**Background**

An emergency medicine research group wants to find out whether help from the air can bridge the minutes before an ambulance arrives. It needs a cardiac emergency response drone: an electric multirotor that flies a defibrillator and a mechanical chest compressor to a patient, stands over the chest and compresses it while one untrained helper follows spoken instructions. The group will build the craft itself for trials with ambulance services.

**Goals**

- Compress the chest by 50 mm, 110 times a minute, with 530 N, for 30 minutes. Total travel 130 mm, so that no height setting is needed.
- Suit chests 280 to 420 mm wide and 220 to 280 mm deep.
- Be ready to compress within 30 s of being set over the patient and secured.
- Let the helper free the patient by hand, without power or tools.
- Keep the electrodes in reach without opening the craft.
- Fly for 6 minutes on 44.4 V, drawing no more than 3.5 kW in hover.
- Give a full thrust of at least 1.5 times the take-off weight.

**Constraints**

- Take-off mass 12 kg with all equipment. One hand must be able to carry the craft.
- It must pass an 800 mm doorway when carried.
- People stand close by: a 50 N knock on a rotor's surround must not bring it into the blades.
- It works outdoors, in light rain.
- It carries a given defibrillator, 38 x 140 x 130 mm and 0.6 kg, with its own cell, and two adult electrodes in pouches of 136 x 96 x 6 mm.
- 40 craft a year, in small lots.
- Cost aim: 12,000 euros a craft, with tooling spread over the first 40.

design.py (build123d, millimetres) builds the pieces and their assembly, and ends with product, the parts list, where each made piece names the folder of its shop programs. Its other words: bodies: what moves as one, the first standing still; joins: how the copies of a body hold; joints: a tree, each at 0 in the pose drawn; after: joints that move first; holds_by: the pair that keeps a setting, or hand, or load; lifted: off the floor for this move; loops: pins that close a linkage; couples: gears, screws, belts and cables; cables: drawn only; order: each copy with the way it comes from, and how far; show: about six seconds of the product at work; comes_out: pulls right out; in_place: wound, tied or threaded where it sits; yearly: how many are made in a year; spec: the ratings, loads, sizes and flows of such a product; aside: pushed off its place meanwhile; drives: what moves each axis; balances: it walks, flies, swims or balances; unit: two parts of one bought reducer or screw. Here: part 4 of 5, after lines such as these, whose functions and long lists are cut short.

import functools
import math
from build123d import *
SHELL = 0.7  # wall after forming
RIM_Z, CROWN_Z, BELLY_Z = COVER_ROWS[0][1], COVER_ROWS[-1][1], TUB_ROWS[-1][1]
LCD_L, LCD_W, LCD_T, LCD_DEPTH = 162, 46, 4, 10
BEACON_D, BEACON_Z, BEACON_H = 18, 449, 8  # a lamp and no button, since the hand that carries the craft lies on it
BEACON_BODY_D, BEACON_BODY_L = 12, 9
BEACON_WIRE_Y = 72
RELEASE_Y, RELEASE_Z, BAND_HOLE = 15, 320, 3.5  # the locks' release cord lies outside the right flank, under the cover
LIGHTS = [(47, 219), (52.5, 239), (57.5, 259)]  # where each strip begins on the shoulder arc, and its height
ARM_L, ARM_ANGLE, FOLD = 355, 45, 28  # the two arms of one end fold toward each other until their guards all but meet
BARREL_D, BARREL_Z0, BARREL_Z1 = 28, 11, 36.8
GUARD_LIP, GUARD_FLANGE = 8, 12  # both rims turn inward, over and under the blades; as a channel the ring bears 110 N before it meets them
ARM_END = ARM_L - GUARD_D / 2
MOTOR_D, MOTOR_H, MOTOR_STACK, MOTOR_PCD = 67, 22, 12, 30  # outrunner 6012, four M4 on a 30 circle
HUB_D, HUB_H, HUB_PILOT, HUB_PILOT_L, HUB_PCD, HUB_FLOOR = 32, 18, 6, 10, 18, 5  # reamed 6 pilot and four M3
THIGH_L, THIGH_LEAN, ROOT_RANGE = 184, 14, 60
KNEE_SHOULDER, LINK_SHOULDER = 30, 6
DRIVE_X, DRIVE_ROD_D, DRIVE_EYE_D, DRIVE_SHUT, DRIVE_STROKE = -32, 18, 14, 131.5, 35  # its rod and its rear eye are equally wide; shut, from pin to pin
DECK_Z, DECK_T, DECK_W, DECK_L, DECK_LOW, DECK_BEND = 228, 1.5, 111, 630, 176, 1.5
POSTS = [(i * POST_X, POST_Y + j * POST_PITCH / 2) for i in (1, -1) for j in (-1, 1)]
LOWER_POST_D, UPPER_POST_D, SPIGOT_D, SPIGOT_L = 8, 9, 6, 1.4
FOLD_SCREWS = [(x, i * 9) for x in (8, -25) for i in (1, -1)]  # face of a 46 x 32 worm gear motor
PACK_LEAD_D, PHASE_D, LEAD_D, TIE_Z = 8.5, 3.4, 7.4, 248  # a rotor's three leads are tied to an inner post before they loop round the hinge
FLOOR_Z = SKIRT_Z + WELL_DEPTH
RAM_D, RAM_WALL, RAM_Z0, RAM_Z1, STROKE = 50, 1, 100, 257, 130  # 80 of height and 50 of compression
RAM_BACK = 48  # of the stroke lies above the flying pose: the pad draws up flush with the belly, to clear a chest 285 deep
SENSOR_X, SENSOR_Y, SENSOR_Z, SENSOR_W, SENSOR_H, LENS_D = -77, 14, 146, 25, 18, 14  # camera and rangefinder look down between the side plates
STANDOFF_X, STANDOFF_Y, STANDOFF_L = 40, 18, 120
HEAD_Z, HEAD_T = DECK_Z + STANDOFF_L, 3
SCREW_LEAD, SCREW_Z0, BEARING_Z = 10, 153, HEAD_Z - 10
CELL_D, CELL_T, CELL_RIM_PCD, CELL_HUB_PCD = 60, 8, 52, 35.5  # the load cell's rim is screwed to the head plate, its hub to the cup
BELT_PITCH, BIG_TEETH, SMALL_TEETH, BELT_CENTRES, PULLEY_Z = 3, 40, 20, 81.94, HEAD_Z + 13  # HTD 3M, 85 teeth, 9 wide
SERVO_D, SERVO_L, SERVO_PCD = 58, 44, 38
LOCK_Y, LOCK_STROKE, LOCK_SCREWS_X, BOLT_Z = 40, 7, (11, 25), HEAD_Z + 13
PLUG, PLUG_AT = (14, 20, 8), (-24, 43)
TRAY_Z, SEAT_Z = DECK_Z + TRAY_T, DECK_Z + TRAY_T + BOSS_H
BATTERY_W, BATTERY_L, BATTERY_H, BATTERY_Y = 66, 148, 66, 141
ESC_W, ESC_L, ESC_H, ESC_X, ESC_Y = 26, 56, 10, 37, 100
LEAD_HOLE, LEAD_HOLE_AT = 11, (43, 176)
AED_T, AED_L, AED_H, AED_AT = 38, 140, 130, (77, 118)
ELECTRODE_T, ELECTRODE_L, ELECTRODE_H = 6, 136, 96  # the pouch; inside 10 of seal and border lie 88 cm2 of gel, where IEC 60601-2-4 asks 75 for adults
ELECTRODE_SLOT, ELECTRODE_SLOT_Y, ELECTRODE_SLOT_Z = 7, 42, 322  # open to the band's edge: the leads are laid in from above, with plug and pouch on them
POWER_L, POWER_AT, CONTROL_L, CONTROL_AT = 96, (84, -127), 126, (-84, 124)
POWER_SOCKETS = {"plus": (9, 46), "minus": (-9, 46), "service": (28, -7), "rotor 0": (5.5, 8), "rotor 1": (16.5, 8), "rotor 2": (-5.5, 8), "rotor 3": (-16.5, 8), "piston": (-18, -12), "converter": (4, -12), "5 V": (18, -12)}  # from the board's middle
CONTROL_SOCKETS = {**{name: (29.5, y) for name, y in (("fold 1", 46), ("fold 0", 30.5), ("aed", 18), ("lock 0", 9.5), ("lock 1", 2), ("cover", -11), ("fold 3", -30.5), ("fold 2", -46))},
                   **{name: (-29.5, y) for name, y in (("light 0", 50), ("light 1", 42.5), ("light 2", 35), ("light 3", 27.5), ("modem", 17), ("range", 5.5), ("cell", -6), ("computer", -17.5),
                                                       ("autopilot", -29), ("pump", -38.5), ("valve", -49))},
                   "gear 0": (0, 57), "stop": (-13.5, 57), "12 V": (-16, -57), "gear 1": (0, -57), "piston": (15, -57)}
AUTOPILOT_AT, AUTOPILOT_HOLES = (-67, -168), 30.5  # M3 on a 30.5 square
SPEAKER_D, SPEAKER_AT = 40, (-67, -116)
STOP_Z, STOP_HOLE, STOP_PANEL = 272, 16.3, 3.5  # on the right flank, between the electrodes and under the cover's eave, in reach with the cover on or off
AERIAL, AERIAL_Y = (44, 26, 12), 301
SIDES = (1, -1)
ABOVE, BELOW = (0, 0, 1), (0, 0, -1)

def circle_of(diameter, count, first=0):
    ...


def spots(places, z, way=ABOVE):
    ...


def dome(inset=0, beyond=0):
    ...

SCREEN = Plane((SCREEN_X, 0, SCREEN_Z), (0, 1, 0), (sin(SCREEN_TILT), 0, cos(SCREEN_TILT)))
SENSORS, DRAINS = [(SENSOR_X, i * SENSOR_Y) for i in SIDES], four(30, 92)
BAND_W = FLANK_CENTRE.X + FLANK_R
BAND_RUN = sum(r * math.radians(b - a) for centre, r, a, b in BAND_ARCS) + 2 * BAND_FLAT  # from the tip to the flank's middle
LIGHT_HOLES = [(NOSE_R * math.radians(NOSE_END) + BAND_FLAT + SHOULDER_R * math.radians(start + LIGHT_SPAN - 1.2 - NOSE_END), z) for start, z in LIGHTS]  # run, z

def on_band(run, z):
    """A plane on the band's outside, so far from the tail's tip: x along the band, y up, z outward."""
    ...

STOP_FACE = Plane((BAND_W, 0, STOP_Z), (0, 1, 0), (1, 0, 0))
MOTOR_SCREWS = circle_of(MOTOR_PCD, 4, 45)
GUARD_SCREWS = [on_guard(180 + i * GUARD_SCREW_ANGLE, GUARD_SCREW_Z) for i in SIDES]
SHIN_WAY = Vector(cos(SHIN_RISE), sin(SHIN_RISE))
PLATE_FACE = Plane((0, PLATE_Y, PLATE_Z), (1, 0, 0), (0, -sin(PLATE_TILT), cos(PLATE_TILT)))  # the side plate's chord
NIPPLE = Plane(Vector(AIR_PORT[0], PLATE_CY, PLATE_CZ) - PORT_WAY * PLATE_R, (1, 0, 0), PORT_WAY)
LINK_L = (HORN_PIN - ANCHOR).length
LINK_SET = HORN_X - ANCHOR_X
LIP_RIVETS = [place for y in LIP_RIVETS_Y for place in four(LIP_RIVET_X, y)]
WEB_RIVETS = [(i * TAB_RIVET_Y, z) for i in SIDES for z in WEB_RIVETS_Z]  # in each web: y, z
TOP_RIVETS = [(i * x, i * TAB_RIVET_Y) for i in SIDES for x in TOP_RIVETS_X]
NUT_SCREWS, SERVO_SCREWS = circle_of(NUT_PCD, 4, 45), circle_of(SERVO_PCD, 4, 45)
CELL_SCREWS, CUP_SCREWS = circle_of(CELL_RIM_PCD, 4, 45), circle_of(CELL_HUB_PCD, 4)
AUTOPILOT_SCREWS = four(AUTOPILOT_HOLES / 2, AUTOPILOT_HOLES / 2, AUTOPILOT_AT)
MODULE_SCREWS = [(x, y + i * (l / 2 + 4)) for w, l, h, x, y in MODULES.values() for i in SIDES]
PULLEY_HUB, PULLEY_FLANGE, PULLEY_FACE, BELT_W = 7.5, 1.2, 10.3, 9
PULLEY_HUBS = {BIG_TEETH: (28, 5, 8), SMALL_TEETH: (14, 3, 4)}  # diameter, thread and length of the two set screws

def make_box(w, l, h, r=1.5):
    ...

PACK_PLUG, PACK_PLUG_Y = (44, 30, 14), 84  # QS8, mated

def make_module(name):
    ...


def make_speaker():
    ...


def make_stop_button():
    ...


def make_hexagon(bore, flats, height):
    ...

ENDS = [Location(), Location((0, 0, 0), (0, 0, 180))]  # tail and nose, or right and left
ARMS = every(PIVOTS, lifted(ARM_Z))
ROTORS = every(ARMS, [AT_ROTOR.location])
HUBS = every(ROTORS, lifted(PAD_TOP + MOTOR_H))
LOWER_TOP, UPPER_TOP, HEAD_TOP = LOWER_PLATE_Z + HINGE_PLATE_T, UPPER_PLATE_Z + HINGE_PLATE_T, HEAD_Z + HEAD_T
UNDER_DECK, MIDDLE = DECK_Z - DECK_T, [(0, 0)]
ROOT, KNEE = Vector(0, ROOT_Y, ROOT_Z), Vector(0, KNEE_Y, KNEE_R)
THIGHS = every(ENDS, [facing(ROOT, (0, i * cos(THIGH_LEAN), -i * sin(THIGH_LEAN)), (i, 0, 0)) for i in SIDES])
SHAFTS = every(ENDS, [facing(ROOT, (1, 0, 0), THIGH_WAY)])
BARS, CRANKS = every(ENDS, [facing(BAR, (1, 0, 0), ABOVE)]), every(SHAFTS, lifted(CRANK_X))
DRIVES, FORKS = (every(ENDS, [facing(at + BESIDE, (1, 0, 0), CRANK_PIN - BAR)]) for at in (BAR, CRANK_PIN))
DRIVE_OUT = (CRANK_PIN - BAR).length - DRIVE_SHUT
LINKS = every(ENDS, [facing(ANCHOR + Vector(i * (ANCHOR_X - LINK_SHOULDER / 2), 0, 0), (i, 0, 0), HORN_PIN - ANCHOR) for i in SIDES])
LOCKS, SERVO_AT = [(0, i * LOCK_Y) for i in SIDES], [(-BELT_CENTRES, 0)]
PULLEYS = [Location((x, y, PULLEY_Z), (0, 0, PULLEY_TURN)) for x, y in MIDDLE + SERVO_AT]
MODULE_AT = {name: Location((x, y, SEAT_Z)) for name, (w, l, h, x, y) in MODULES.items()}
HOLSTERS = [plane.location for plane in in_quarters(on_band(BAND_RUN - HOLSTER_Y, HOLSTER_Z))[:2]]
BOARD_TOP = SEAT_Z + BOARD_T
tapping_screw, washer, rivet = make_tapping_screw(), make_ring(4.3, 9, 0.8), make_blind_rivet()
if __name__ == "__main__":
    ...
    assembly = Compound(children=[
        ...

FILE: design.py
        MODULE_AT["converter"] * make_module("converter"),  # Converter-1
        *spots(AUTOPILOT_SCREWS + MODULE_SCREWS, SEAT_Z + 2) * tapping_screw,  # Module screw
        Location((*SPEAKER_AT, TRAY_Z)) * make_speaker(),  # Speaker-1
        STOP_FACE.location * make_stop_button(),  # Stop button-1
        STOP_FACE.offset(-STOP_PANEL).reverse().location * make_hexagon(16, 20, 4),  # Stop button nut-1
        Location((0, AERIAL_Y, UPPER_TOP)) * make_box(*AERIAL),  # Modem-1
        Location((0, -AERIAL_Y, UPPER_TOP)) * make_box(*AERIAL),  # Satellite receiver-1
    ])


# ---------------------------------------------------------------- product
YELLOW, DARK, PALE = "#f2dc4a", "#2b2b2e", "#dcdcd6"
PITCH = {3: 0.5, 4: 0.7, 5: 0.8, 6: 1, 8: 1, 16: 1}
END_NAMES, ARM_NAMES = ("tail", "nose"), ("tail right", "tail left", "nose left", "nose right")
BACK_STRAPS = ("Long back strap-1", "Short back strap-1")
SEALS = {"Flank seal": 1, "Long flank seal": 1, "Short flank seal": 1, "End seal": 2}


def made(folder, material, finish, **more):
    return {"folder": folder, "material": material, "finish": finish, **more}


def unit(name, material, finish, grams, **more):
    return {"bought": name, "material": material, "finish": finish, "grams": grams, **more}


def thread(d, start, end, male=False):
    return {"male": male, "d": d, "pitch": PITCH[d], "from": list(start), "to": list(end)}


def tapped(d, places, z0, z1, male=False):
    return [thread(d, (x, y, z0), (x, y, z1), male) for x, y in places]


def copies(piece, count=1, lot=0):
    """The names of one lot of a piece's copies."""
    return [f"{piece}-{lot * count + n + 1}" for n in range(count)]


def lots(lot, counts):
    return [name for piece, count in counts.items() for name in copies(piece, count, lot)]


def xyz(vector):
    return [round(c, 4) + 0 for c in vector]


def point(at, *where):
    return xyz((at * Location(Vector(*where))).position)


def way(at, *where):
    return xyz(Vector(point(at, *where)) - at.position)


def propeller_of(k):
    """Each turns so that its reaction bears the arm toward its open stop. Before take-off the fold motor runs it onto that stop, and worm and clutch hold it there."""
    return f"Propeller {('ccw', 'cw')[k % 2]}-{k // 2 + 1}"


def put(names, start=ABOVE, travel=30):
    return {"put": [names] if isinstance(names, str) else names, "from": xyz(start), "travel": travel}


def built_aside(name, first, steps, start=ABOVE, travel=30):
    return [{"group": name, "steps": [{"put": first}, *steps]}, put("@" + name, start, travel)]


def from_both_sides(names, end, travel=30, inward=1):
    """Copies that stand in turn on the two sides of one end."""
    return [put(names[n::2], way(ENDS[end], i * inward, 0, 0), travel) for n, i in enumerate(SIDES)]


def bracket_steps(k):
    """The link's anchor is screwed on at the bench, where a straight driver reaches it."""
    inward = Vector(way(LINKS[k], BELOW))
    group = {"group": ARM_NAMES[k] + " bracket", "steps": [{"put": copies("Leg bracket", 1, k)}, *[put(copies(piece, 1, k), inward, 20) for piece in ("Link spacer", "Knee link", "Anchor screw")]]}
    return [group, {"put": ["@" + group["group"]], "path": [xyz(inward * 3), [0, 0, -60]]}]


def leg_drive_steps(e):
    side = Vector(way(ENDS[e], 1, 0, 0))
    return [*built_aside(f"{END_NAMES[e]} actuator", lots(e, {"Leg drive": 1, "Leg drive output": 1}), [
                put(copies("Drive eye bush", 1, e), side), put(copies("Leg crank", 1, e), way(FORKS[e], 1, 0, 0), 50), put(copies("Crank pin", 1, e), side), put(copies("Crank pin clip", 1, e), way(FORKS[e], 1, 0, 0), 12)], BELOW, 70),
            *built_aside(f"{END_NAMES[e]} strap", copies("Long bar sleeve", 1, e), [put(BACK_STRAPS[e], side, 80)], BELOW, 50), put(copies("Short bar sleeve", 1, e), BELOW),
            put(copies("Cross bar", 1, e), side, 130), put(copies("Bar clip", 2, e), ABOVE, 16),
            *bracket_steps(2 * e), *bracket_steps(2 * e + 1), *from_both_sides(copies("Bracket screw", 6, e), e),
            *built_aside(f"{END_NAMES[e]} shaft", copies("Leg shaft", 1, e), [put(copies("Key", 1, e), way(SHAFTS[e], 1, 0, 0), 10)], side, 150),
            *from_both_sides(copies("Root bush", 2, e), e, 40), put(copies("Crank set screw", 1, e), way(CRANKS[e], 0, 1, 0), 12)]


def gear_steps(e):
    along, tips = way(SHAFTS[e], 1, 0, 0), way(ENDS[e], 0, -SHIN_WAY.X, SHIN_WAY.Y)
    bushes = copies("Knee bush", 4, e)
    thigh = lambda k, i: built_aside(ARM_NAMES[k] + " upper leg", copies("Upper leg", 1, k), [put(copies("Upper leg sole", 1, k), way(THIGHS[k], BELOW))],
                                     (Vector(along) + Vector(way(ENDS[e], 0.27 * i, 0, 0))).normalized(), 80)
    return [*thigh(2 * e, 1), *thigh(2 * e + 1, -1),
            put(copies("Leg cap", 2, e), -Vector(along), 40), put(copies("Root screw", 4, e), -Vector(along), 40),
            *from_both_sides(bushes[:2], e, 12), *from_both_sides(bushes[2:], e, 12, -1),
            *built_aside(f"{END_NAMES[e]} plate", copies("Side plate", 1, e), [
                put(copies("Bladder", 1, e), way(ENDS[e], PLATE_FACE.z_dir)), put(lots(e, {"Lower leg A": 1, "Lower leg B": 1}), -Vector(tips), 60),
                *from_both_sides(copies("Plate screw", 4, e), e)], BELOW, 130),
            *from_both_sides(copies("Knee screw", 2, e), e, 50), *from_both_sides(copies("Release pin", 2, e), e, 30, -1)]


def arm_steps(k):
    pins = copies("Hinge pin", 2, k)
    return built_aside(ARM_NAMES[k] + " arm", copies("Arm", 1, k), [
        put(pins[0], BELOW), *built_aside(ARM_NAMES[k] + " clutch", copies("Clutch hub", 1, k), [put(copies("Clutch ring", 1, k), ABOVE, 14)]), put(pins[1]),
        put(copies("Arm sole", 1, k), BELOW), {"put": copies("Guard", 1, k), "path": [way(ROTORS[k], 3 * GUARD_FLANGE, 0, 0), [0, 0, 50]]},
        *[put(name, way(ROTORS[k], -plane.z_dir), 30) for name, plane in zip(copies("Guard screw", 2, k), GUARD_SCREWS)],
        put(lots(k, {"Rotor motor base": 1, "Rotor motor stator": 1, "Rotor motor bell": 1}), ABOVE, 50), put(copies("Rotor motor screw", 4, k), BELOW)], ABOVE, 100)


def hinge_steps(e):
    lower, upper = copies("Hinge plate", 2, e)
    return [*built_aside(f"{END_NAMES[e]} lower plate", [lower], [put(copies("Lower hinge bush", 2, e))], ABOVE, 100),
            put(lots(e, {"Shear web": 2, "Stop pin": 4}), ABOVE, 100), *arm_steps(2 * e), *arm_steps(2 * e + 1),
            *built_aside(f"{END_NAMES[e]} upper plate", [upper], [
                put(copies("Upper hinge bush", 2, e), BELOW), *[put(lots(k, {"Fold motor": 1, "Fold motor shaft": 1})) for k in (2 * e, 2 * e + 1)],
                put(copies("Fold motor screw", 8, e), BELOW), put(("Modem-1", "Satellite receiver-1")[e])], ABOVE, 80)]


ROTOR_MOTOR = "brushless outrunner motor 6012, 280 KV, 44 V, 42 A lasting, 60 A peak"
FOLD_MOTOR = "worm gear motor 12 V 6 rpm, 1.5 N m, 46 x 32, D shaft 6 x 22, with encoder"
LEG_DRIVE = "compact linear actuator 12 V 2.5 A, 1500 N, 3 mm/s, stroke 35, self-locking screw that holds 2500 N, with end switches and potentiometer"
PISTON_MOTOR = "flat brushless servo motor 58 mm, 48 V 250 W, 0.55 N m, 4000 rpm, with encoder and thermistor"
BALL_SCREW = "ball screw 12 x 10 with flanged nut"
LOCK = "solenoid bolt lock 12 V 0.6 A, spring-locked, with release eye"
PULLEY_THREADS = {teeth: [thread(d, (i * hub / 2, j * hub / 2, PULLEY_HUB / 2), (3 * i, 3 * j, PULLEY_HUB / 2)) for i, j in ((1, 0), (0, 1))] for teeth, (hub, d, _) in PULLEY_HUBS.items()}
STANDARD = {  # screws in metal are set with thread lock
    "TAPPING 2.9x9.5": ["Flank lug screw", "Tub screw", "Tray screw", "Board screw", "Module screw"],
    "ISO4762 M3x8": ["Cup screw"], "ISO4762 M3x10": ["Hub screw"], "ISO4762 M3x16": ["Belt guard screw"], "ISO4762 M4x10": ["Cell screw", "Piston motor screw"],
    "ISO4762 M4x12": ["Lower post screw", "Head screw"], "ISO4762 M4x16": ["Handle screw"], "ISO4762 M4x25": ["Nut screw"], "ISO4762 M4x45": ["Upper post screw"],
    "ISO4762 M5x16": ["Root screw"], "ISO7380 M5x8": ["Bracket screw"], "DIN6799 5": ["Crank pin clip"], "DIN6799 10": ["Bar clip"],
    "ISO7380 M3x8": ["Lock screw"], "ISO7380 M3x10": ["Guard screw"], "ISO7380 M4x8": ["End lug screw"], "ISO7380 M4x12": ["Plate screw"], "ISO7380 M5x10": ["End stop screw"],
    "ISO10642 M3x8": ["Fold motor screw"], "ISO10642 M4x8": ["Rotor motor screw"], "ISO4026 M3x4": ["Small set screw"], "ISO4026 M4x5": ["Crank set screw"], "ISO4026 M5x8": ["Large set screw"],
    "ISO7089 M4": ["Deck washer", "Motor washer"], "ISO4035 M8x1": ["Bearing nut"],
    "INSERT M4x6": ["Handle insert"], "INSERT M4x8": ["Housing insert"], "CLINCH M4": ["Clinch nut"], "BEARING 608": ["Bearing outer ring", "Bearing inner ring"]}


def cable(d, finish, *route):
    """A route lists points on the frame, or on the body last named; the heading at each point is that of an arc through its neighbours."""
    body, bodies, points = "frame", [], []
    for stop in route:
        if isinstance(stop, str):
            body = stop
        else:
            bodies.append(body)
            points.append(Vector(stop))
    runs = [b - a for a, b in zip(points, points[1:])]
    inner = [(a.normalized() * b.length + b.normalized() * a.length).normalized() for a, b in zip(runs, runs[1:])] or [runs[0].normalized()]
    first, last = [run.normalized() * 2 * run.normalized().dot(near) - near for run, near in ((runs[0], inner[0]), (runs[-1], inner[-1]))]
    return {"d": d, "finish": finish + " rubber", "through": [[name, xyz(p), xyz(h)] for name, p, h in zip(bodies, points, [first, *inner[:len(points) - 2], last])]}


def pair(d, *route):
    """A red and a black core, side by side; at a socket, a list gives each its own pin."""
    core = lambda n, stop: stop if isinstance(stop, str) else stop[n] if isinstance(stop, list) else Vector(stop) + Vector(SIDES[n] * d / 2, 0, 0)
    return [cable(d, colour, *[core(n, stop) for stop in route]) for n, colour in enumerate(("red", "black"))]


def bundle(d, colours, *route, flat=0):
    """Two or three cores that run together; three lie side by side at the last flat points."""
    points = [Vector(stop) for stop in route if not isinstance(stop, str)]
    side, lie = Vector(ABOVE).cross(points[-1] - points[-2]), []
    for before, after in list(zip(points[:1] + points, points[1:] + points[-1:]))[::-1]:
        heading = (after - before).normalized()
        side = (side - heading * side.dot(heading)).normalized()
        section = [(-0.5, 0), (0.5, 0)] if len(colours) == 2 else [(-1, 0), (0, 0), (1, 0)] if len(lie) < flat else [(-0.5, -0.29), (0, 0.58), (0.5, -0.29)]
        lie.append([(side * u + heading.cross(side) * v) * d for u, v in section])
    shifts = [iter(core[::-1]) for core in zip(*lie)]
    return [cable(d, colour, *[stop if isinstance(stop, str) else Vector(stop) + next(shift) for stop in route]) for colour, shift in zip(colours, shifts)]


def pins(socket, dx, dy):
    return [Vector(socket) + Vector(dx, dy) * i for i in SIDES]


def mirrored(i, j, *points):
    return [(i * x, j * y, z) for x, y, z in points]


CORNERS, POLES = [(1, 1), (-1, 1), (-1, -1), (1, -1)], ("red", "black")  # in the order of the arms
ESC_FACE = UNDER_DECK - ESC_H
RELEASE_CORD = [(32, LOCK_Y, BOLT_Z), (60, LOCK_Y - 4, BOLT_Z - 4), (BAND_W - 18, RELEASE_Y + 2, RELEASE_Z + 2), (BAND_W - 0.6, RELEASE_Y, RELEASE_Z), (BAND_W + 4, RELEASE_Y - 5, RELEASE_Z - 7)]

def rotor_leads(k):
    """Three phases of 2.5 mm2; a bow between the tie and the band gives what the fold draws out."""
    tied = (POSTS[0][0] + (LOWER_POST_D + LEAD_D) / 2, POSTS[0][1])
    in_body = [(ESC_X, ESC_Y + ESC_L / 2, 221), (42, 156, 214), (43, 170, 217), (*LEAD_HOLE_AT, DECK_Z), (44.5, 182, 239), (48, 194, 241), (52.5, 206, 236), (55.5, 218, 238), (*tied, TIE_Z + 1),
               (59, 223.5, 259), (70, 228, 266), (90, 235, 275), (98, 248, 280), (91, 263, 280)]
    along_arm = [(6, -21.5, 15), (19, -17, 14), (26, -5, 13.6), (33, 0, 16.5), (42, 0, 22.3), (54, 0, 23), (72, 0, 20), (95, 0, 15), (122, 0, 9.5), (150, 0, 5.5), (ARM_END, 0, 5), (ARM_L - 120, 0, 5), (ARM_L - 72, 0, 5),
                 (ARM_L - 48, 0, 3.5), (ARM_L - 34, 0, 3.5), (ARM_L - 29, 0, 3.6), (ARM_L - 22.5, 0, 5.4), (ARM_L - 18.8, 0, 9)]
    return bundle(PHASE_D, ["black"] * 3, *mirrored(*CORNERS[k], *in_body), ARM_NAMES[k] + " arm", *[point(ARMS[k], p) for p in mirrored(1, SIDES[k % 2], *along_arm)], flat=5)


def air_line(e, *start):
    """Passes the root and the knee at their axes, so that neither pulls on it."""
    on_frame, on_thigh = [(74, 190, 204), (86, 232, 204), (90, 262, 204)], [(90, 276, 186), (90, 267, 165), (91, 253, 138), (104, 236, 76)]
    on_shin = [(131, 240, 42), (138, 227, 15), (137, 200, 17), (128, 172, 25), (105, 148, 28), NIPPLE.offset(-28).origin, NIPPLE.offset(-10).origin]
    at = lambda points: [point(ENDS[e], p) for p in points]
    return cable(6, "black", *start, *at(on_frame), END_NAMES[e] + " upper legs", *at(on_thigh), END_NAMES[e] + " lower legs", *at(on_shin))


def display_lead(e, *start):
    """A flat cable, taped under the cover where it crosses the seal."""
    under_cover = [(x, 0, dome(SHELL + 0.4).find_intersection_points(Axis((x, 0, CROWN_Z), BELOW))[0][0].Z) for x in (100, 120, 135, 143, 148, 150)]
    return cable(0.5, "white", "cover", *start, *[point(ENDS[e], p) for p in under_cover + [(151.5, 0, 356)]], point(ENDS[e] * SCREEN.location, 0, LCD_W / 2, -LCD_DEPTH - 2))


def on_pack(end, pin):
    return PACK_PLUG[0] / 2, SIDES[end] * (PACK_PLUG_Y + 7 * pin), TRAY_Z + BATTERY_H + PACK_PLUG[2] / 2


def on_power(name, under=True):
    x, y = POWER_SOCKETS[name]
    return POWER_AT[0] + x, POWER_AT[1] + y, SEAT_Z if under else BOARD_TOP


def on_control(name, shift=0):
    x, y = CONTROL_SOCKETS[name]
    return CONTROL_AT[0] + x, CONTROL_AT[1] + y + shift, BOARD_TOP


def light_lead(k, n):
    """From the control board, past the battery's end if it must cross, to a strip's hole in the band."""
    (i, j), hole, z = CORNERS[k], on_band(*LIGHT_HOLES[n]), 2.2 * n
    plug = on_control(f"light {k}", 2 * n - 2)
    start = [plug, (plug[0] + 7 + 2 * k, plug[1] + 4 * j, 258 + z)]
    trunk = [] if j > 0 else [(-108 + 3 * i, 110, 274 + z), (-122 + 3 * i, 20, 288 + z), (-112 + 3 * i, -110, 276 + z)]
    cross = [(-94, 202, 264 + z)] if i < 0 else [(-76, 204, 256 + z), (-66, 234, 242 + z), (-40, 244, 240 + z), (40, 244, 240 + z), (74, 236, 242 + z)]
    return cable(1.8, "white", *start, *trunk, *mirrored(1, j, *cross), *mirrored(i, j, *[tuple(hole.offset(out).origin) for out in (-16, 0.5)]))


def behind_sleeve(z):
    """From right to left between the compressor and the tail's pack, which so lifts out freely."""
    return [(38, 60, z + 3), (0, 61, z), (-40, 63, z - 4)]


def from_aerial(j, x=0):
    """Under the fold motor's lead, between the shear web's end and the pack's corner."""
    return mirrored(1, j, (x, AERIAL_Y - AERIAL[1] / 2, 310), (x, 270, 306), (-16, 240, 294 + x), (-35, 221, 290 + x), (-46, 209, 289 + x), (-62, 202, 288 + x))


def electrode_lead(n):
    """Stays plugged in; the rest of its metre lies coiled in the pouch."""
    hole = on_band(BAND_RUN - ELECTRODE_SLOT_Y + 1.3 * (2 * n - 1), ELECTRODE_SLOT_Z)
    return cable(2.5, "black", (AED_AT[0] + 4, AED_AT[1] - 47 - 3 * n, TRAY_Z + AED_H + 3), (96, 60 - 3 * n, 372), (116, 48 - 3 * n, 342), hole.offset(-9).origin + Vector(0, 0, 2), hole.origin,
                 hole.offset(11).origin - Vector(0, 0, 12), point(HOLSTERS[n], -40 * SIDES[n], ELECTRODE_H + 16, 8), point(HOLSTERS[n], -30 * SIDES[n], ELECTRODE_H, 0.5 + ELECTRODE_T / 2))


TO_FOLD_MOTOR = {-1: [(-55, 182, 282), (-52, 208, 312), (-40, 237, 316.5)], 1: [(-47, 172, 288), (-44, 204, 313), (-33, 224, 319), (0, 229, 318), (30.5, 241.5, 316.5)]}  # left, right
PLUG_Z, STOP_X = HEAD_TOP + 1.5 * PLUG[2], BAND_W - 28

# Supply. Two 22.2 V packs in series feed the main switch, and it the power board, by leads of 16 mm2: 44 V, 80 A in hover, 240 A for seconds. Pulling a pack's plug kills all.
#   Six minutes of flight take 350 of their 666 Wh, and half an hour of compressions 40 more.
# 44 V rotor rail, behind the main switch, and dead while the patient is treated: four speed controllers (60 A each, on leads of 4 mm2, told their speed by the autopilot),
#   each with three phases to its rotor motor.
# 44 V service rail, from the main switch's unswitched outlet, fused at 25 A: through a 15 A fuse the piston driver, with three phases and an encoder lead to the piston motor;
#   through a 7 A fuse the converter; through a 2 A fuse the flight rail.
# 12 V rail, 17 A, from the converter to the control board: low-side switches for two cover locks, twelve light strips and the beacon, each socket behind a resettable fuse.
# 12 V drive rail, switched from it on the control board, 12 A with all motors stalled: six current-limited H-bridges for four fold motors (1.4 A) and two leg drives (2.9 A),
#   whose leads also bring back their positions; pump and valve, behind a resettable fuse; the piston driver's safe torque off.
# 5 V flight rail, 3 A, made on the power board for the autopilot and its satellite receiver alone; no motor hangs on it.
# 5 V rail, 5 A, made on the control board: its own 3.3 V and the load cell, computer, camera, speaker, the autopilot's second inlet and, fused, modem, rangefinder and two displays.
# One latching stop stands in the right flank; nothing of its circuit passes the cover, whose plug carries only displays and beacon.
#   Its first contact holds the drive rail on: struck, it stops piston, legs and arms, and the valve falls open, while displays, speaker and modem stay alive.
#   The controller must switch that rail on as well, and after a stop does so only on a new start from the dispatcher.
#   Its second contact lies in the autopilot's arming line to the main switch; only while airborne does the autopilot also hold that switch by a second line.
#   The actuators keep the legs where they are; opening the strap's buckle and drawing the release pins at one end frees the patient.
# The helper buckles the back strap, the gear closes, and the bladders centre the patient. Compressions begin once the load cell has felt the strap hold a trial press.
# The defibrillator has its own cell and shocks by itself; an isolated data lead pauses the piston while it analyses.
# Leads are tied to posts and tray, clear of the packs, and bedded in silicone at the arms' roots. The other ties and the plugs are left out, and several cores in one sleeve are drawn as one lead
CABLES = [
    cable(PACK_LEAD_D, "red", on_pack(0, -1), (41, 69, 304), (51, 46, 307), (61, 16, 310), (61, -16, 310), (51, -46, 307), (41, -69, 304), on_pack(1, -1)),  # pack to pack
    cable(PACK_LEAD_D, "red", on_pack(0, 1), (41, 83, 300), (49, 62, 291), (55, 38, 284), (67, 14, 276), (76, -2, 255)),  # pack to main switch
    cable(PACK_LEAD_D, "red", (80, -27, 255), (82, -36, 275), (87, -55, 283), (92, -75, 276), (93, -81, 256), on_power("plus", False)),  # main switch to power board
    cable(PACK_LEAD_D, "black", on_pack(1, 1), (46, -88, 302), (68, -83, 290), (75, -81, 262), on_power("minus", False)),  # pack to power board
    *bundle(3.4, POLES, (93, -30, 246), (107, -34, 243), (114, -48, 228), (118, -80, 212), (118, -118, 208), (113, -133, 218), on_power("service")),  # its unswitched outlet to the service rail
    *bundle(4, POLES, on_power("rotor 3"), (68, -116, 216), (66, -103, 204), (54, -93, 203), (41, -87, 206), (37, -82, ESC_FACE)),  # to the speed controllers
    *bundle(4, POLES, on_power("rotor 2"), (79, -114, 210), (72, -96, 195), (54, -88, 193), (-16, -86, 196), (-33, -84, 204), (-37, -82, ESC_FACE)),
    *bundle(4, POLES, on_power("rotor 0"), (90, -112, 214), (89, -90, 204), (82, 60, 196), (72, 80, 200), (54, 87, 203), (41, 86, 206), (37, 82, ESC_FACE)),
    *bundle(4, POLES, on_power("rotor 1"), (101, -112, 212), (100, -90, 200), (92, 62, 192), (78, 88, 192), (54, 93, 193), (-16, 90, 196), (-33, 86, 204), (-37, 82, ESC_FACE)),
    *[core for k in range(4) for core in rotor_leads(k)],
    cable(5, "black", on_power("piston"), (67, -136, 214), (64, -110, 212), (68, -72, 211), (54, -56, 206), (0, -61, 206), (-54, -54, 206), (-84, -36, 206), (-92, -10, 214), (-92, 4, SEAT_Z)),  # to the piston driver
    *bundle(2, POLES, on_power("converter"), (94, -134, 208), (112, -100, 200), (114, 20, 206), (115, 42, 218), (115, 47, SEAT_Z)),  # to the converter
    *bundle(3, POLES, (115, 74, SEAT_Z), (111, 70, 215), (90, 58, 206), (55, 54, 205), (0, 61, 204), (-55, 54, 198), (-94, 52, 206), (-108, 51, 230), (-106, 53, 250), (-102, 62, 256), on_control("12 V")),
    *bundle(1.5, POLES, on_power("5 V"), (100, -130, 204), (80, -70, 192), (54, -56, 194), (0, -61, 194), (-54, -58, 194), (-68, -80, 194), (-70, -150, 204), (-68, -174, SEAT_Z)),  # to the autopilot
    cable(5, "black", (-92, -4, 257), (-92, -4, HEAD_Z - SERVO_L)),  # piston motor
    cable(3.5, "grey", (-78, 8, 257), (-78, 8, HEAD_Z - SERVO_L)),  # its encoder
    cable(3, "grey", (-76, 30, 257), (-73, 50, 268), on_control("piston")),  # piston driver to control board
    *[cable(3.5, "grey", on_control(f"fold {k}"), *([] if j > 0 else [(-58, 57, 271 + 3 * i), (-58, -60, 273 + 3 * i)]), *mirrored(1, j, *TO_FOLD_MOTOR[i])) for k, (i, j) in enumerate(CORNERS)],
    cable(3.5, "grey", on_control("gear 0"), (-84, 183, 254), (-84, 197, 262), (-84, 210, 250), (-83, 211, 230), (-80, 192, 208), (-68, 164, 198), (-55, 157, 196), (DRIVE_X - 15.5, 156, 195)),  # leg drives
    cable(3.5, "grey", on_control("gear 1"), (-83, 66, 253), (-76, 59.5, 261), (-69, 53, 253), (-68, 52, 230), (-68, 38, 215), (-70, -60, 216), (-72, -142, 214), (-54, -160, 202), (-34, -156, 196), (-DRIVE_X - 47.5, -153, 194)),
    cable(2.5, "grey", (-29, 8, HEAD_Z - 4), (-41, 8, HEAD_Z - 5.5), (-48.5, 8.5, HEAD_Z + 0.5), (-52, 15, HEAD_TOP + 3), (-56, 30, HEAD_TOP + 4), (-68, 60, 334), (-104, 108, 272), on_control("cell")),  # load cell
    cable(1.5, "red", *RELEASE_CORD, (BAND_W + 4, 0, RELEASE_Z - 12), *mirrored(1, -1, *RELEASE_CORD[::-1])),  # a cord that draws both bolts by hand, without power
    cable(2.5, "grey", (32, LOCK_Y + 8, BOLT_Z), (43, 52, 352), *behind_sleeve(332), (-48, 104, 296), on_control("lock 0")),  # cover locks
    cable(2.5, "grey", (32, 8 - LOCK_Y, BOLT_Z), (54, -22, 358), (58, 20, 346), *behind_sleeve(328), (-48, 98, 292), on_control("lock 1")),
    cable(4, "grey", (PLUG_AT[0] - 7, PLUG_AT[1], PLUG_Z - PLUG[2]), (-48, 54, 350), (-56, 92, 300), on_control("cover")),  # cover socket
    display_lead(0, (PLUG_AT[0], PLUG_AT[1] - 10, PLUG_Z), (-24, 28, 375), (-18, 20, 390), (0, 8, 393), (40, 2, 397)), display_lead(1, (PLUG_AT[0] - 7, PLUG_AT[1], PLUG_Z), (-58, 36, 377), (-82, 18, 389)),
    *bundle(1.2, POLES, "cover", (PLUG_AT[0], PLUG_AT[1] + 10, PLUG_Z), (-12, 67, 371), (0, BEACON_WIRE_Y, 390), (0, BEACON_WIRE_Y, 402), (0, BEACON_WIRE_Y - 1, 417), (0, 57, 432), (0, 30, 442),
          (0, 16, BEACON_Z - 5), (0, BEACON_BODY_D / 2, BEACON_Z - 5)),  # beacon
    *bundle(1.5, POLES, (STOP_X, 3.5, STOP_Z), (98, 9, STOP_Z - 1), (74, 30, 263), (52, 45, 263), *behind_sleeve(262), (-60, 88, 276), (-88, 148, 280), (-97.5, 174, 266), on_control("stop")),  # the stop's first contact
    *bundle(1.5, POLES, (STOP_X, -3.5, STOP_Z), (99, -6, STOP_Z), (89, -11, 267), (86, -14, 255)),  # its second, to the main switch
    cable(2.5, "grey", (-60, -166, SEAT_Z + 10), (-54, -150, 262), (-50, -90, 264), *mirrored(1, -1, *behind_sleeve(266)[::-1]), (51, -44, 254), (59, -36, 245)),  # the autopilot's arming and holding lines
    *[light_lead(k, n) for k in range(4) for n in range(len(LIGHTS))],
    *pair(1.5, pins(on_control("pump"), 0, -1), (-114, 60, 264), (-103, 16, 263), (-108, -10, 264), (-112, -27, 262)),
    *pair(1.5, pins(on_control("valve", 3), 0, -1), (-104, 56, 266), (-72, 26, 266), (-70, -30, 266), (-74, -53, 250)),
    cable(2, "grey", on_control("valve", -2), (-108, 52, 262), (-104, 20, 262), (-88, -30, 264), (-82, -53, 250)),  # its pressure sensor
    *pair(1.5, pins(on_control("autopilot"), 0, -3), (-102, 80, 266), (-70, 46, 274), (-65, -60, 272), (-64, -140, 266), (-67, -160, SEAT_Z + 10)),
    cable(4, "grey", on_control("computer"), (-112, 76, 276), (-108, 20, 284), (-102, -60, 280), (-100, -112, 268), (-103, -132, SEAT_Z + 16)),
    *[cable(1.5, "grey", (AUTOPILOT_AT[0] + 2 * k - 3, AUTOPILOT_AT[1], SEAT_Z), (-70 + k, -162, 216), (-66 + k, -144, 208), *way_on, (i * ESC_X, j * ESC_Y - 4, ESC_FACE))  # throttle leads
      for k, ((i, j), way_on) in enumerate(zip(CORNERS, ([(-64, -60, 209), (-64, 36, 208), (-54, 56, 208), (-20, 74, 210), (24, 94, 208)], [(-66, -60, 207), (-66, 68, 205), (-54, 88, 204)], [(-63, -102, 207), (-54, -90, 208)], [(-63, -100, 203), (-54, -87, 204), (-30, -96, 205), (10, -104, 208)])))],
    *pair(1.2, (-96, -124, SEAT_Z + 16), (-82, -118, 262), (-68, -116, TRAY_Z + 9)),  # speaker
    cable(3, "grey", (*SENSORS[1], SENSOR_Z + SENSOR_H), (-86, -30, 186), (-100, -110, 202), (-103, -142, 214), (-103, -150, SEAT_Z)),  # camera
    *pair(1.5, (*SENSORS[0], SENSOR_Z + SENSOR_H), (-88, 22, 188), (-99, 46, 216), (-100, 50, 240), (-104, 76, 262), (-109, 116, 262), pins(on_control("range", -0.75), 0, -3)),  # rangefinder
    cable(3, "grey", *from_aerial(1, -2), (-88, 182, 282), (-108, 150, 268), on_control("modem")),  # the modem's supply and telemetry
    cable(3.5, "black", *from_aerial(1, 2), (-88, 184, 292), (-108, 120, 295), (-124, 20, 298), (-114, -100, 288), (-108, -140, SEAT_Z + 16)),  # USB from it to the computer, for video and voice
    cable(3, "grey", *from_aerial(-1), (-70, -192, 274), (-67, -178, SEAT_Z + 10)),  # satellite receiver
    cable(3, "grey", (AED_AT[0] - AED_T / 2, 60, 327), *behind_sleeve(323), (-46, 112, 296), on_control("aed")),  # defibrillator's data lead
    electrode_lead(0), electrode_lead(1),
    cable(6, "black", (-112, -95, 250), (-95, -111, 256), (-76, -96, 254), (-76, -79, 250)),  # air: pump to valve, valve along the legs to both bladders
    air_line(0, (-76, -62, SEAT_Z), (-76, -44, 196), (-76, 50, 186), (-71, 82, 190), (-54, 94, 195), (0, 106, 199), (34, 126, 204), (54, 162, 199)),
    air_line(1, (-76, -68, SEAT_Z), (-76, -74, 214), (-78, -100, 198), (-78, -150, 198))]

product = {
    "name": "Angel cardiac emergency response drone",
    "yearly": 40,
    "pieces": {
        "Cover": made("cover", "ABS", YELLOW + " plastic"),
        "Tub": made("tub", "ABS", YELLOW + " plastic"),
        "Handle": made("handle", "PA12", YELLOW + " paint"),
        "Cover spine": made("cover_spine", "PA12", "grey plastic"),
        "Display window": made("display_window", "resin", DARK + " plastic"),
        "Display frame": made("display_frame", "PA12", "grey plastic"),
        "Band": made("band", "ABS", DARK + " plastic"),
        "End lug": made("end_lug", "PA12", DARK + " plastic"),
        "Flank lug": made("flank_lug", "PA12", DARK + " plastic"),
        "Stop lug": made("stop_lug", "PA12", DARK + " plastic"),
        "Holster": made("holster", "PA12", DARK + " plastic"),
        "Light diffuser": made("light_diffuser", "resin", "white plastic"),
        "Arm": made("arm", "aluminium A356", DARK + " paint"),
        "Arm sole": made("arm_sole", "aluminium 5052-H32", DARK + " paint"),
        "Guard": made("guard", "aluminium 5052-H32", "black anodised"),
        "Propeller ccw": made("propeller_ccw", "PA12", DARK + " plastic"),
        "Propeller cw": made("propeller_cw", "PA12", DARK + " plastic"),
        "Hinge pin": made("hinge_pin", "aluminium 7075-T6", "aluminium"),
        "Clutch hub": made("clutch_hub", "stainless steel 303", "steel"),
        "Stop pin": made("stop_pin", "aluminium 7075-T6", "aluminium"),
        "Hinge plate": made("hinge_plate", "aluminium 6061-T6", "black anodised"),
        "Lower post": made("lower_post", "aluminium 6061-T6", "aluminium"),
        "Shear web": made("shear_web", "aluminium 6061-T6", "aluminium"),
        "Deck": made("deck", "aluminium 5052-H32", "aluminium"),
        "Deck doubler": made("deck_doubler", "aluminium 5052-H32", "aluminium"),
        "Lower doubler": made("lower_doubler", "aluminium 5052-H32", "aluminium"),
        "Bottom plate": made("bottom_plate", "aluminium 5052-H32", "aluminium"),
        "Upper leg": made("upper_leg", "aluminium A356", DARK + " paint"),
        "Upper leg sole": made("upper_leg_sole", "aluminium 5052-H32", DARK + " paint"),
        "Lower leg A": made("lower_leg_a", "aluminium A356", DARK + " paint"),
        "Lower leg B": made("lower_leg_b", "aluminium A356", DARK + " paint"),
        "Side plate": made("side_plate", "PA12", YELLOW + " paint"),
        "Bladder": made("bladder", "rubber CR", "black rubber"),
        "Leg cap": made("leg_cap", "aluminium 7075-T6", "aluminium"),
        "Knee link": made("knee_link", "aluminium 5052-H32", "black anodised"),
        "Leg bracket": made("leg_bracket", "aluminium 6061-T6", "aluminium"),
        "Leg shaft": made("leg_shaft", "aluminium 7075-T6", "aluminium"),
        "Leg crank": made("leg_crank", "aluminium 7075-T6", "aluminium"),
        "Cross bar": made("cross_bar", "aluminium 7075-T6", "aluminium"),
        "Root bush": made("root_bush", "acetal (POM)", "black plastic"),
        "Piston housing": made("piston_housing", "PA12", DARK + " plastic"),
        "Piston sleeve": made("piston_sleeve", "PA12", DARK + " plastic"),
        "Guide bush": made("guide_bush", "acetal (POM)", "black plastic"),
        "Belly ring": made("belly_ring", "PA12", DARK + " plastic"),
        "Belt guard": made("belt_guard", "PA12", "grey plastic"),
        "Head plate": made("head_plate", "aluminium 6061-T6", "aluminium"),
        "Bearing cup": made("bearing_cup", "aluminium 6061-T6", "aluminium"),
        "Ram": made("ram", "aluminium 6061-T6", "black anodised"),
        "Nut carrier": made("nut_carrier", "aluminium 6061-T6", "aluminium"),
        "Guide arm": made("guide_arm", "acetal (POM)", "white plastic"),
        "Piston foot": made("piston_foot", "PA12", DARK + " plastic"),
        "Chest pad": made("chest_pad", "rubber EPDM", "black rubber"),
        "Equipment tray": made("equipment_tray", "PA12", "grey plastic"),
        "Power board": made("power_board", "FR4", "green plastic"),
        "Power lid": made("power_lid", "PA12", "grey plastic"),
        "Control board": made("control_board", "FR4", "green plastic"),

        "Rotor motor base": unit(ROTOR_MOTOR, "aluminium", DARK + " paint", 30, threads=tapped(4, MOTOR_SCREWS, 0, 4)),
        "Rotor motor stator": unit(ROTOR_MOTOR, "copper", "copper", 130),
        "Rotor motor bell": unit(ROTOR_MOTOR, "steel", DARK + " paint", 82, threads=tapped(3, circle_of(HUB_PCD, 4), MOTOR_H, MOTOR_H - 4.5)),
        "Fold motor": unit(FOLD_MOTOR, "zinc", "zinc steel", 147, threads=tapped(3, FOLD_SCREWS, 0, -6)),
        "Fold motor shaft": unit(FOLD_MOTOR, "steel", "steel", 9),
        "Clutch ring": unit("tolerance ring 10 x 10 for a shaft groove of 8.5, slips at 2 N m", "stainless spring steel 301", "steel", 0.5, flexible=True),
        "Leg drive": unit(LEG_DRIVE, "aluminium", PALE + " paint", 470),
        "Leg drive output": unit(LEG_DRIVE, "aluminium", "aluminium", 65),
        "Drive eye bush": unit("plain bush 12 x 14 x 18, plastic", "acetal (POM)", "black plastic", 1),
        "Crank pin": unit("clevis pin 6 x 21, grooved for an E-clip", "steel", "zinc steel", 5.7),
        "Short bar sleeve": unit("nylon spacer sleeve 12.2 x 14 x 12.5", "PA6", "white plastic", 0.5),
        "Long bar sleeve": unit("nylon spacer sleeve 12.2 x 14 x 76.5", "PA6", "white plastic", 3.2),
        "Long back strap": unit("stretcher strap 38 x 1100, polyester, with loop end, keeper and the adjustable plug of a 3 kN side-release buckle", "fabric", "black fabric", 42, flexible=True),
        "Short back strap": unit("stretcher strap 38 x 350, polyester, with loop end, keeper and the socket of a 3 kN side-release buckle", "fabric", "black fabric", 24, flexible=True),
        "Piston motor": unit(PISTON_MOTOR, "aluminium", "black paint", 340, threads=tapped(4, SERVO_SCREWS, 0, -8)),
        "Piston motor shaft": unit(PISTON_MOTOR, "steel", "steel", 15),
        "Ball screw": unit(BALL_SCREW, "steel", "steel", 162, threads=tapped(8, MIDDLE, PULLEY_Z - 0.5, BEARING_Z + 15, True) + tapped(5, MIDDLE, SCREW_Z0, SCREW_Z0 + 12)),
        "Ball nut": unit(BALL_SCREW, "steel", "steel", 115),
        "Screw pulley": unit("timing pulley HTD 3M, 40 teeth, 9 mm belt, bore 6, without flanges", "aluminium", "aluminium", 41, threads=PULLEY_THREADS[BIG_TEETH]),
        "Motor pulley": unit("timing pulley HTD 3M, 20 teeth, 9 mm belt, bore 6, one-piece hub", "aluminium", "aluminium", 11, threads=PULLEY_THREADS[SMALL_TEETH]),
        "Belt": unit("timing belt HTD 3M, 9 wide, endless, 255 long, 85 teeth", "rubber", "black rubber", 6),
        "Load cell": unit("pancake load cell 1 kN, rim and hub tapped, bridge for 3 to 10 V", "aluminium", "aluminium", 40, threads=tapped(4, CELL_SCREWS, CELL_T, 0.5) + tapped(3, CUP_SCREWS, 0, CELL_T - 1)),
        "Cover lock": unit(LOCK, "steel", "zinc steel", 32, threads=tapped(3, [(x, 0) for x in LOCK_SCREWS_X], 0, 6)),
        "Lock bolt": unit(LOCK, "steel", "steel", 9),
        "Cover socket": unit("spring-pin connector, 12 poles, 2 A, socket", "PA6", "black plastic", 3),
        "Cover plug": unit("spring-pin connector, 12 poles, 2 A, plug", "PA6", "black plastic", 3),
        "Battery": unit("lithium-ion battery 6S3P of tabless 21700 cells, 22.2 V 15 Ah, 180 A lasting, 250 A for 10 s, with protection, QS8 plug, balance lead and thermistor", "lithium-ion", PALE + " plastic", 1300),
        "Battery strap": unit("hook-and-loop strap 20 x 300", "fabric", "black fabric", 5, flexible=True),
        "Defibrillator": unit("fully automatic external defibrillator, 150 J, with its own cell", "ABS", PALE + " plastic", 600),
        "Defibrillator strap": unit("hook-and-loop strap 20 x 400", "fabric", "black fabric", 7, flexible=True),
        "Right electrode": unit("defibrillation electrode for adults, right, in its pouch", "PET", "#4a4ae0 plastic", 35),
        "Left electrode": unit("defibrillation electrode for adults, left, in its pouch", "PET", "#f0604e plastic", 35),
        "Speed controller": unit("brushless speed controller 44 V 60 A", "aluminium", "black anodised", 32),
        "Autopilot": unit("flight controller 5 V, with two inertial sensors and barometer", "FR4", PALE + " plastic", 20),
        "Computer": unit("video and voice computer 5 V 5 W, with microphone", "aluminium", PALE + " paint", 40),
        "Air pump": unit("diaphragm air pump 12 V 8 W, 10 l/min, 50 kPa", "ABS", PALE + " plastic", 130),
        "Air valve": unit("solenoid valve 3/2, 12 V 1.5 W, with two outlets, pressure sensor and 4 kPa relief", "brass", "black plastic", 28),
        "Piston driver": unit("servo driver 48 V 15 A, with safe torque off", "aluminium", "black anodised", 75),
        "Main switch": unit("solid-state main switch 60 V, 200 A lasting, 300 A for 10 s, with precharge, fuse, two enable inputs and an unswitched outlet fused at 25 A", "aluminium", "black anodised", 60),
        "Converter": unit("step-down converter 44 V to 12 V, 17 A", "aluminium", "black anodised", 55),
        "Speaker": unit("speaker 40 mm, 4 ohm 3 W", "steel", "black plastic", 18),
        "Stop button": unit("latching emergency stop 16 mm, twist to release, two break contacts", "PA6", "red plastic", 22, threads=tapped(16, MIDDLE, 0, -12, True)),
        "Stop button nut": unit("plastic ring nut M16 x 1", "PA6", "black plastic", 1, threads=tapped(16, MIDDLE, 0, 4)),
        "Modem": unit("LTE and radio modem 5 V 3 W, with aerials", "ABS", "black plastic", 22),
        "Satellite receiver": unit("GNSS receiver 5 V, with compass", "ABS", "black plastic", 22),
        "Camera": unit("wide-angle camera 5 V 1 W", "ABS", "black plastic", 14),
        "Rangefinder": unit("laser rangefinder 5 V 0.5 W", "ABS", "black plastic", 10),
        "Display": unit("bar display 6.2 inch, 5 V 2 W", "glass", "black plastic", 52),
        "Beacon": unit("LED signal lamp 12 mm, red dome, 12 V 0.5 W", "PC", "#f0503c plastic", 3),
        "LED tape": unit("white LED tape 12 V 0.9 W, 5 x 86", "PET", "white plastic", 1, flexible=True),
        "Cable tie": unit("cable tie 2.5 x 100", "PA6", "black plastic", 0.3, flexible=True),
        "Grommet": unit("split nylon grommet for an 11 mm hole, 1.5 mm panel", "PA6", "black plastic", 0.3, flexible=True),
        "Grommet strip": unit("flexible grommet strip for 1.5 mm sheet, 91 long", "PA6", "black plastic", 0.9, flexible=True),
        "Flank seal": unit("edge seal 4 x 12, soft foam, 640 long", "foam", "black rubber", 9),
        "Long flank seal": unit("edge seal 4 x 12, soft foam, 360 long", "foam", "black rubber", 5),
        "Short flank seal": unit("edge seal 4 x 12, soft foam, 275 long", "foam", "black rubber", 4),
        "End seal": unit("edge seal 4 x 12, soft foam, 150 long", "foam", "black rubber", 2),
        "Lower hinge bush": unit("flanged plain bush 10 x 12 x 4, flange 18, plastic", "acetal (POM)", "black plastic", 0.4),
        "Upper hinge bush": unit("flanged plain bush 10 x 12 x 4, flange 18, plastic", "acetal (POM)", "black plastic", 0.4),
        "Knee bush": unit("flanged plain bush 8 x 10 x 7.5, flange 15, plastic", "acetal (POM)", "black plastic", 0.4),
        "Knee screw": unit("ISO 7379 shoulder screw 8 x 30, M6", "steel", "blackened steel", 19, threads=tapped(6, MIDDLE, -KNEE_SHOULDER, -KNEE_SHOULDER - 11, True)),
        "Anchor screw": unit("shoulder screw 8 x 6, M6", "steel", "blackened steel", 10, threads=tapped(6, MIDDLE, -LINK_SHOULDER, -LINK_SHOULDER - 11, True)),
        "Release pin": unit("ball-lock pin 6 x 18, 20 kN, with button and pull ring", "stainless steel", "steel", 11),
        "Link spacer": unit("round spacer M6 x 4, plain, outside 14, aluminium", "aluminium", "aluminium", 1.4),
        "Hub sleeve": unit("flanged compression limiter M3 x 6, knurled, for a 4.5 hole", "aluminium", "aluminium", 0.2),
        "End stop": unit("large washer ISO 7093, 5.3 x 15 x 1.2", "steel", "zinc steel", 1.5),  # keeps the nut on the screw, 1 past the stroke
        "Bearing spacer": unit("spacer sleeve 8 x 12 x 4", "steel", "steel", 2),
        "Standoff": unit("male-female hexagon standoff M4 x 120 + 8, 7 across flats, aluminium", "aluminium", "aluminium", 13.5, threads=tapped(4, MIDDLE, 0, -8, True) + tapped(4, MIDDLE, STANDOFF_L, STANDOFF_L - 10)),
        "Post washer": unit("DIN 7349 thick washer 4.3 x 12 x 1.6", "steel", "zinc steel", 1.2),
        "Key": unit("DIN 6885 A key 5 x 5 x 22", "steel", "steel", 4.1),
        **{piece: unit("blind rivet 3 x 6, dome, aluminium, grip 1.5 to 3.5", "aluminium", "aluminium", 0.3, set=True) for piece in ("Lip rivet", "Web rivet", "Top rivet")},
        "Circlip": unit("bore circlip DIN 472 22 x 1, groove 23 x 1.1", "spring steel", "blackened steel", 1, flexible=True),
        "Guide rod": unit("hard-anodised hollow aluminium shaft 8 h8 x 1.5, 191 long", "aluminium", "grey anodised aluminium", 16),
        "Ram buffer": unit("polyurethane rubber buffer sleeve 12 x 23, 90 Shore A, a push fit on an 8 rod", "rubber", "black rubber", 1.8),
        **{piece: {"bought": size} for size, pieces in STANDARD.items() for piece in pieces}},
    "bodies": {
        "frame": ["Deck-1"],
        **{name + " arm": lots(k, {"Arm": 1, "Arm sole": 1, "Guard": 1, "Guard screw": 2, "Rotor motor base": 1, "Rotor motor stator": 1,
                                   "Rotor motor screw": 4, "Hinge pin": 2, "Clutch hub": 1, "Clutch ring": 1, "Fold motor shaft": 1}) for k, name in enumerate(ARM_NAMES)},
        **{name + " propeller": [propeller_of(k), *lots(k, {"Rotor motor bell": 1, "Hub sleeve": 4, "Hub screw": 4})] for k, name in enumerate(ARM_NAMES)},
        **{name + " upper legs": lots(e, {"Upper leg": 2, "Upper leg sole": 2, "Leg shaft": 1, "Key": 1, "Leg crank": 1, "Crank set screw": 1, "Leg cap": 2, "Root screw": 4, "Knee bush": 4}) for e, name in enumerate(END_NAMES)},
        **{name + " lower legs": lots(e, {"Side plate": 1, "Lower leg A": 1, "Lower leg B": 1, "Bladder": 1, "Plate screw": 4, "Knee screw": 2, "Release pin": 2}) for e, name in enumerate(END_NAMES)},
        **{name + " actuator": lots(e, {"Leg drive": 1, "Drive eye bush": 1}) for e, name in enumerate(END_NAMES)},
        **{name + " rod": lots(e, {"Leg drive output": 1, "Crank pin": 1, "Crank pin clip": 1}) for e, name in enumerate(END_NAMES)},
        **{name + " link": copies("Knee link", 1, k) for k, name in enumerate(ARM_NAMES)},
        "ram": lots(0, {"Ram": 1, "Nut carrier": 1, "Ball nut": 1, "Guide arm": 1, "Nut screw": 4, "Piston foot": 1, "Chest pad": 1}),
        "screw": lots(0, {"Ball screw": 1, "Bearing inner ring": 2, "Bearing spacer": 1, "Bearing nut": 1, "Screw pulley": 1, "Large set screw": 2, "End stop": 1, "End stop screw": 1}),
        "motor shaft": lots(0, {"Piston motor shaft": 1, "Motor pulley": 1, "Small set screw": 2}),
        "cover": lots(0, {"Cover": 1, "Handle": 1, "Cover spine": 1, "Handle insert": 4, "Handle screw": 4, "Beacon": 1, "Display window": 2, "Display frame": 2, "Display": 2, "Cover plug": 1}),
        **{name + " bolt": copies("Lock bolt", 1, e) for e, name in enumerate(END_NAMES)}},
    "joins": [
        *[[name, "Band-1", "glue"] for name in lots(0, {"End lug": 2, "Flank lug": 1, "Stop lug": 1, "Holster": 2, **SEALS, "LED tape": 12, "Light diffuser": 12})],
        *[[name, "Cover-1", "glue"] for name in lots(0, {"Display window": 2, "Display frame": 2})],
        *[[f"Display-{n}", f"Display frame-{n}", "glue"] for n in (1, 2)],  # foam tape
        *[[name, "Handle-1", "press"] for name in copies("Handle insert", 4)],  # knurled and set hot
        ["Beacon-1", "Handle-1", "glue"], ["Cover plug-1", "Cover spine-1", "glue"], ["Cover socket-1", "Head plate-1", "glue"],
        *[[name, f"Arm-{k + 1}", "press"] for k in range(4) for name in copies("Hinge pin", 2, k)],  # with retaining compound as well
        *[[f"Clutch ring-{k + 1}", f"{piece}-{k + 1}", "press"] for k in range(4) for piece in ("Arm", "Clutch hub")],
        *[[strap, f"Long bar sleeve-{e + 1}", "tie"] for e, strap in enumerate(BACK_STRAPS)],  # by its sewn loop
        *[[f"{piece}-{k + 1}", f"Arm-{k + 1}", "glue"] for k in range(4) for piece in ("Arm sole", "Guard")],  # structural epoxy
        *[[f"Upper leg sole-{n}", f"Upper leg-{n}", "glue"] for n in (1, 2, 3, 4)],  # structural epoxy
        *[[name, propeller_of(k), "press"] for k in range(4) for name in copies("Hub sleeve", 4, k)],
        *[[name, f"Hinge plate-{2 * e + 1}", "press"] for e in range(2) for name in copies("Lower hinge bush", 2, e)],
        *[[name, f"Hinge plate-{2 * e + 2}", "press"] for e in range(2) for name in copies("Upper hinge bush", 2, e)],
        ["Modem-1", "Hinge plate-2", "glue"], ["Satellite receiver-1", "Hinge plate-4", "glue"],  # foam tape
        *[[name, f"Upper leg-{2 * e + n % 2 + 1}", "press"] for e in range(2) for n, name in enumerate(copies("Knee bush", 4, e))],
        *[[f"Root bush-{n}", f"Leg bracket-{n}", "press"] for n in (1, 2, 3, 4)],

        *[[f"Drive eye bush-{n}", f"Leg drive-{n}", "press"] for n in (1, 2)],
        *[[name, f"Lower leg {hand}-{e + 1}", "snap"] for e in range(2) for name, hand in zip(copies("Release pin", 2, e), "BA")],
        *[[f"Bladder-{n}", f"Side plate-{n}", "glue"] for n in (1, 2)],
        *[[name, "Deck-1", "press"] for name in copies("Clinch nut", 2)],
        *[[name, "Deck-1", "glue"] for name in copies("Speed controller", 4)],  # heat-conducting tape
        *[[name, "Piston housing-1", "press"] for name in copies("Housing insert", 4)],  # knurled and set hot
        ["Camera-1", "Piston housing-1", "glue"], ["Rangefinder-1", "Piston housing-1", "glue"], *[[name, "Head plate-1", "glue"] for name in copies("Guide rod", 2)],  # the rods with retaining compound
        *[[f"Ram buffer-{n}", f"Guide rod-{n}", "press"] for n in (1, 2)],
        ["Nut carrier-1", "Ram-1", "glue"], ["Piston foot-1", "Ram-1", "snap"], ["Chest pad-1", "Piston foot-1", "glue"], ["Speaker-1", "Equipment tray-1", "glue"],
        *[[f"Cable tie-{k + 1}", f"Lower post-{2 * k + 1}", "tie"] for k in range(4)],
        *[[f"{piece} strap-{n}", f"{piece}-{n}", "tie"] for piece, n in (("Battery", 1), ("Battery", 2), ("Defibrillator", 1))],
        ["Right electrode-1", "Holster-1", "rests"], ["Left electrode-1", "Holster-2", "rests"]],
    "joints": [
        *[{"name": name + " fold", "type": "hinge", "on": "frame", "moves": name + " arm", "at": point(ARMS[k], 0, 0, BARREL_Z0), "axis": [0, 0, SIDES[k % 2]], "range": [0, FOLD]} for k, name in enumerate(ARM_NAMES)],
        *[{"name": name + " rotor", "type": "hinge", "on": name + " arm", "moves": name + " propeller", "at": point(HUBS[k]), "axis": [0, 0, SIDES[k % 2]]} for k, name in enumerate(ARM_NAMES)],
        *[{"name": name + " gear", "type": "hinge", "on": "frame", "moves": name + " upper legs", "at": point(at, ROOT), "axis": way(at, 1, 0, 0), "range": [0, ROOT_RANGE], "lifted": True} for name, at in zip(END_NAMES, ENDS)],
        *[{"name": name + " knee", "type": "hinge", "on": name + " upper legs", "moves": name + " lower legs", "at": point(at, KNEE), "axis": way(at, 1, 0, 0)} for name, at in zip(END_NAMES, ENDS)],
        *[{"name": name + " actuator", "type": "hinge", "on": "frame", "moves": name + " actuator", "at": point(at), "axis": way(at, ABOVE)} for name, at in zip(END_NAMES, DRIVES)],
        *[{"name": name + " rod", "type": "slide", "on": name + " actuator", "moves": name + " rod", "at": point(at, DRIVE_SHUT / 2, 0, 0), "axis": way(at, 1, 0, 0), "range": [-DRIVE_OUT, DRIVE_STROKE - DRIVE_OUT]}
          for name, at in zip(END_NAMES, DRIVES)],
        *[{"name": name + " link", "type": "hinge", "on": "frame", "moves": name + " link", "at": point(at), "axis": way(at, ABOVE)} for name, at in zip(ARM_NAMES, LINKS)],
        {"name": "piston", "type": "slide", "on": "frame", "moves": "ram", "at": [0, 0, FLOOR_Z], "axis": list(BELOW), "range": [-RAM_BACK, STROKE - RAM_BACK], "lifted": True},
        {"name": "ball screw", "type": "hinge", "on": "frame", "moves": "screw", "at": [0, 0, BEARING_Z], "axis": list(ABOVE)},
        {"name": "piston motor", "type": "hinge", "on": "frame", "moves": "motor shaft", "at": [*SERVO_AT[0], HEAD_Z], "axis": list(ABOVE)},
        *[{"name": name + " lock", "type": "slide", "on": "frame", "moves": name + " bolt", "at": [*at, BOLT_Z], "axis": [1, 0, 0], "range": [0, LOCK_STROKE]} for name, at in zip(END_NAMES, LOCKS)],
        {"name": "cover", "type": "slide", "on": "frame", "moves": "cover", "at": [0, 0, HEAD_TOP], "axis": list(ABOVE), "range": [0, 120], "comes_out": True, "holds_by": "hand", "after": {name + " lock": LOCK_STROKE for name in END_NAMES}}],  # a push on the handle takes the seals' load off the bolts
    "loops": [{"between": [name + " link", END_NAMES[k // 2] + " lower legs"], "at": point(LINKS[k], LINK_L, 0, LINK_SET), "axis": [1, 0, 0]} for k, name in enumerate(ARM_NAMES)]
             + [{"between": [name + " rod", name + " upper legs"], "at": point(at), "axis": [1, 0, 0]} for name, at in zip(END_NAMES, FORKS)],
    "couples": [
        {"follows": "ball screw", "drive": "piston", "ratio": 360 / SCREW_LEAD, "between": ["Ball screw-1", "Ball nut-1"], "unit": True},
        {"follows": "piston motor", "drive": "ball screw", "between": ["Motor pulley-1", "Screw pulley-1"], "belt": "Belt-1"}],
    "drives": [
        *[{"joint": name + " fold", "by": lots(k, {"Fold motor": 1, "Fold motor shaft": 1}), "rated": 1.5, "peak": 2, "speed": 36} for k, name in enumerate(ARM_NAMES)],  # the clutch passes no more
        *[{"joint": name + " rotor", "by": lots(k, {"Rotor motor base": 1, "Rotor motor bell": 1}), "rated": 1.4, "peak": 2, "speed": 60000} for k, name in enumerate(ARM_NAMES)],  # hover asks 0.97
        *[{"joint": name + " gear", "by": lots(e, {"Leg drive": 1, "Leg drive output": 1}), "rated": 41, "peak": 47, "speed": 5} for e, name in enumerate(END_NAMES)],  # on its shortest lever; dragging the gear over the ground asks 40
        {"joint": "piston", "by": ["Piston motor-1", "Piston motor shaft-1"], "rated": 600, "peak": 1200, "speed": 330},
        *[{"joint": name + " lock", "by": lots(e, {"Cover lock": 1, "Lock bolt": 1}), "rated": 3, "peak": 5, "speed": 100} for e, name in enumerate(END_NAMES)]],
    "balances": True,
    "cables": CABLES,
    "order": [
        {"put": ["Deck-1"]}, put(lots(0, {"Clinch nut": 2, "Speed controller": 4}), BELOW, 60), put(copies("Grommet", 4)),
        put(copies("Grommet strip", 11)[:5], (1, 0, 0), 15), put(copies("Grommet strip", 11)[5:], (-1, 0, 0), 15),
        *built_aside("tray", ["Equipment tray-1"], [put("Speaker-1")]),
        put(copies("Tray screw", 8), BELOW, 60), put(copies("Deck doubler", 4)), put(copies("Lower post", 8)), put(copies("Lower doubler", 4), BELOW, 60), put(copies("Deck washer", 8), BELOW, 60), put(copies("Lower post screw", 8), BELOW, 60),
        put(["Power board-1", "Control board-1", "Autopilot-1", "Computer-1", "Air pump-1", "Air valve-1", "Piston driver-1", "Main switch-1", "Converter-1"], ABOVE, 60),
        put("Power lid-1", ABOVE, 60), put(lots(0, {"Board screw": 8, "Module screw": 16}), ABOVE, 60),
        *leg_drive_steps(0), *leg_drive_steps(1),
        put("Bottom plate-1", BELOW, 70), put(copies("Lip rivet", len(LIP_RIVETS)), BELOW), *from_both_sides(copies("Web rivet", 2 * len(WEB_RIVETS)), 0, 30, -1), put(copies("Top rivet", len(TOP_RIVETS))),
        *built_aside("housing", ["Piston housing-1"], [put(lots(0, {"Housing insert": 4, "Camera": 1, "Rangefinder": 1}))], BELOW, 70),
        put(copies("Standoff", 4)), put("Piston sleeve-1", ABOVE, 130),
        *built_aside("compressor", ["Head plate-1"], [
            put(copies("Guide rod", 2), BELOW), put(copies("Ram buffer", 2), BELOW, 210), put(["Piston motor-1", "Piston motor shaft-1"], BELOW, 40), put(copies("Motor washer", 4)), put(copies("Piston motor screw", 4)),
            *[put(lots(e, {"Cover lock": 1, "Lock bolt": 1})) for e in range(2)], put(copies("Lock screw", 4), BELOW), put("Cover socket-1"),
            *built_aside("cup", ["Bearing cup-1"], [*[put(lots(n, {"Bearing outer ring": 1, "Bearing inner ring": 1}), BELOW) for n in (1, 0)], put("Circlip-1", BELOW), put("Load cell-1"),
                                                    put(copies("Cup screw", 4), BELOW)], BELOW, 210),
            put(copies("Cell screw", 4)),
            *built_aside("ram", ["Ram-1"], [put("Nut carrier-1"), put(["Ball nut-1", "Ball screw-1"], ABOVE, 170), put("Guide arm-1", ABOVE, 70), put(copies("Nut screw", 4), ABOVE, 70)], BELOW, 250),
            put("Bearing spacer-1", ABOVE, 40), put("Bearing nut-1", ABOVE, 40), put("End stop-1", BELOW, 40), put("End stop screw-1", BELOW, 50), put(["Screw pulley-1", "Motor pulley-1"]),
            *[put([f"Large set screw-{n}", f"Small set screw-{n}"], way(PULLEYS[0], *side), 15) for n, side in ((1, (1, 0, 0)), (2, (0, 1, 0)))]], ABOVE, 260),
        put(copies("Head screw", 4)), {"put": ["Belt-1"], "in_place": "wound"},  # laid round the small pulley, slid down over the bare large one, then tightened in the motor's slots
        put("Belt guard-1", ABOVE, 40), put(copies("Belt guard screw", 2)),
        put("Guide bush-1", BELOW, 60), put("Tub-1", BELOW, 290), put("Belly ring-1", BELOW, 40), put(copies("Tub screw", 6), BELOW),
        *built_aside("foot", ["Piston foot-1"], [put("Chest pad-1", BELOW)], BELOW),
        *gear_steps(0), *gear_steps(1),
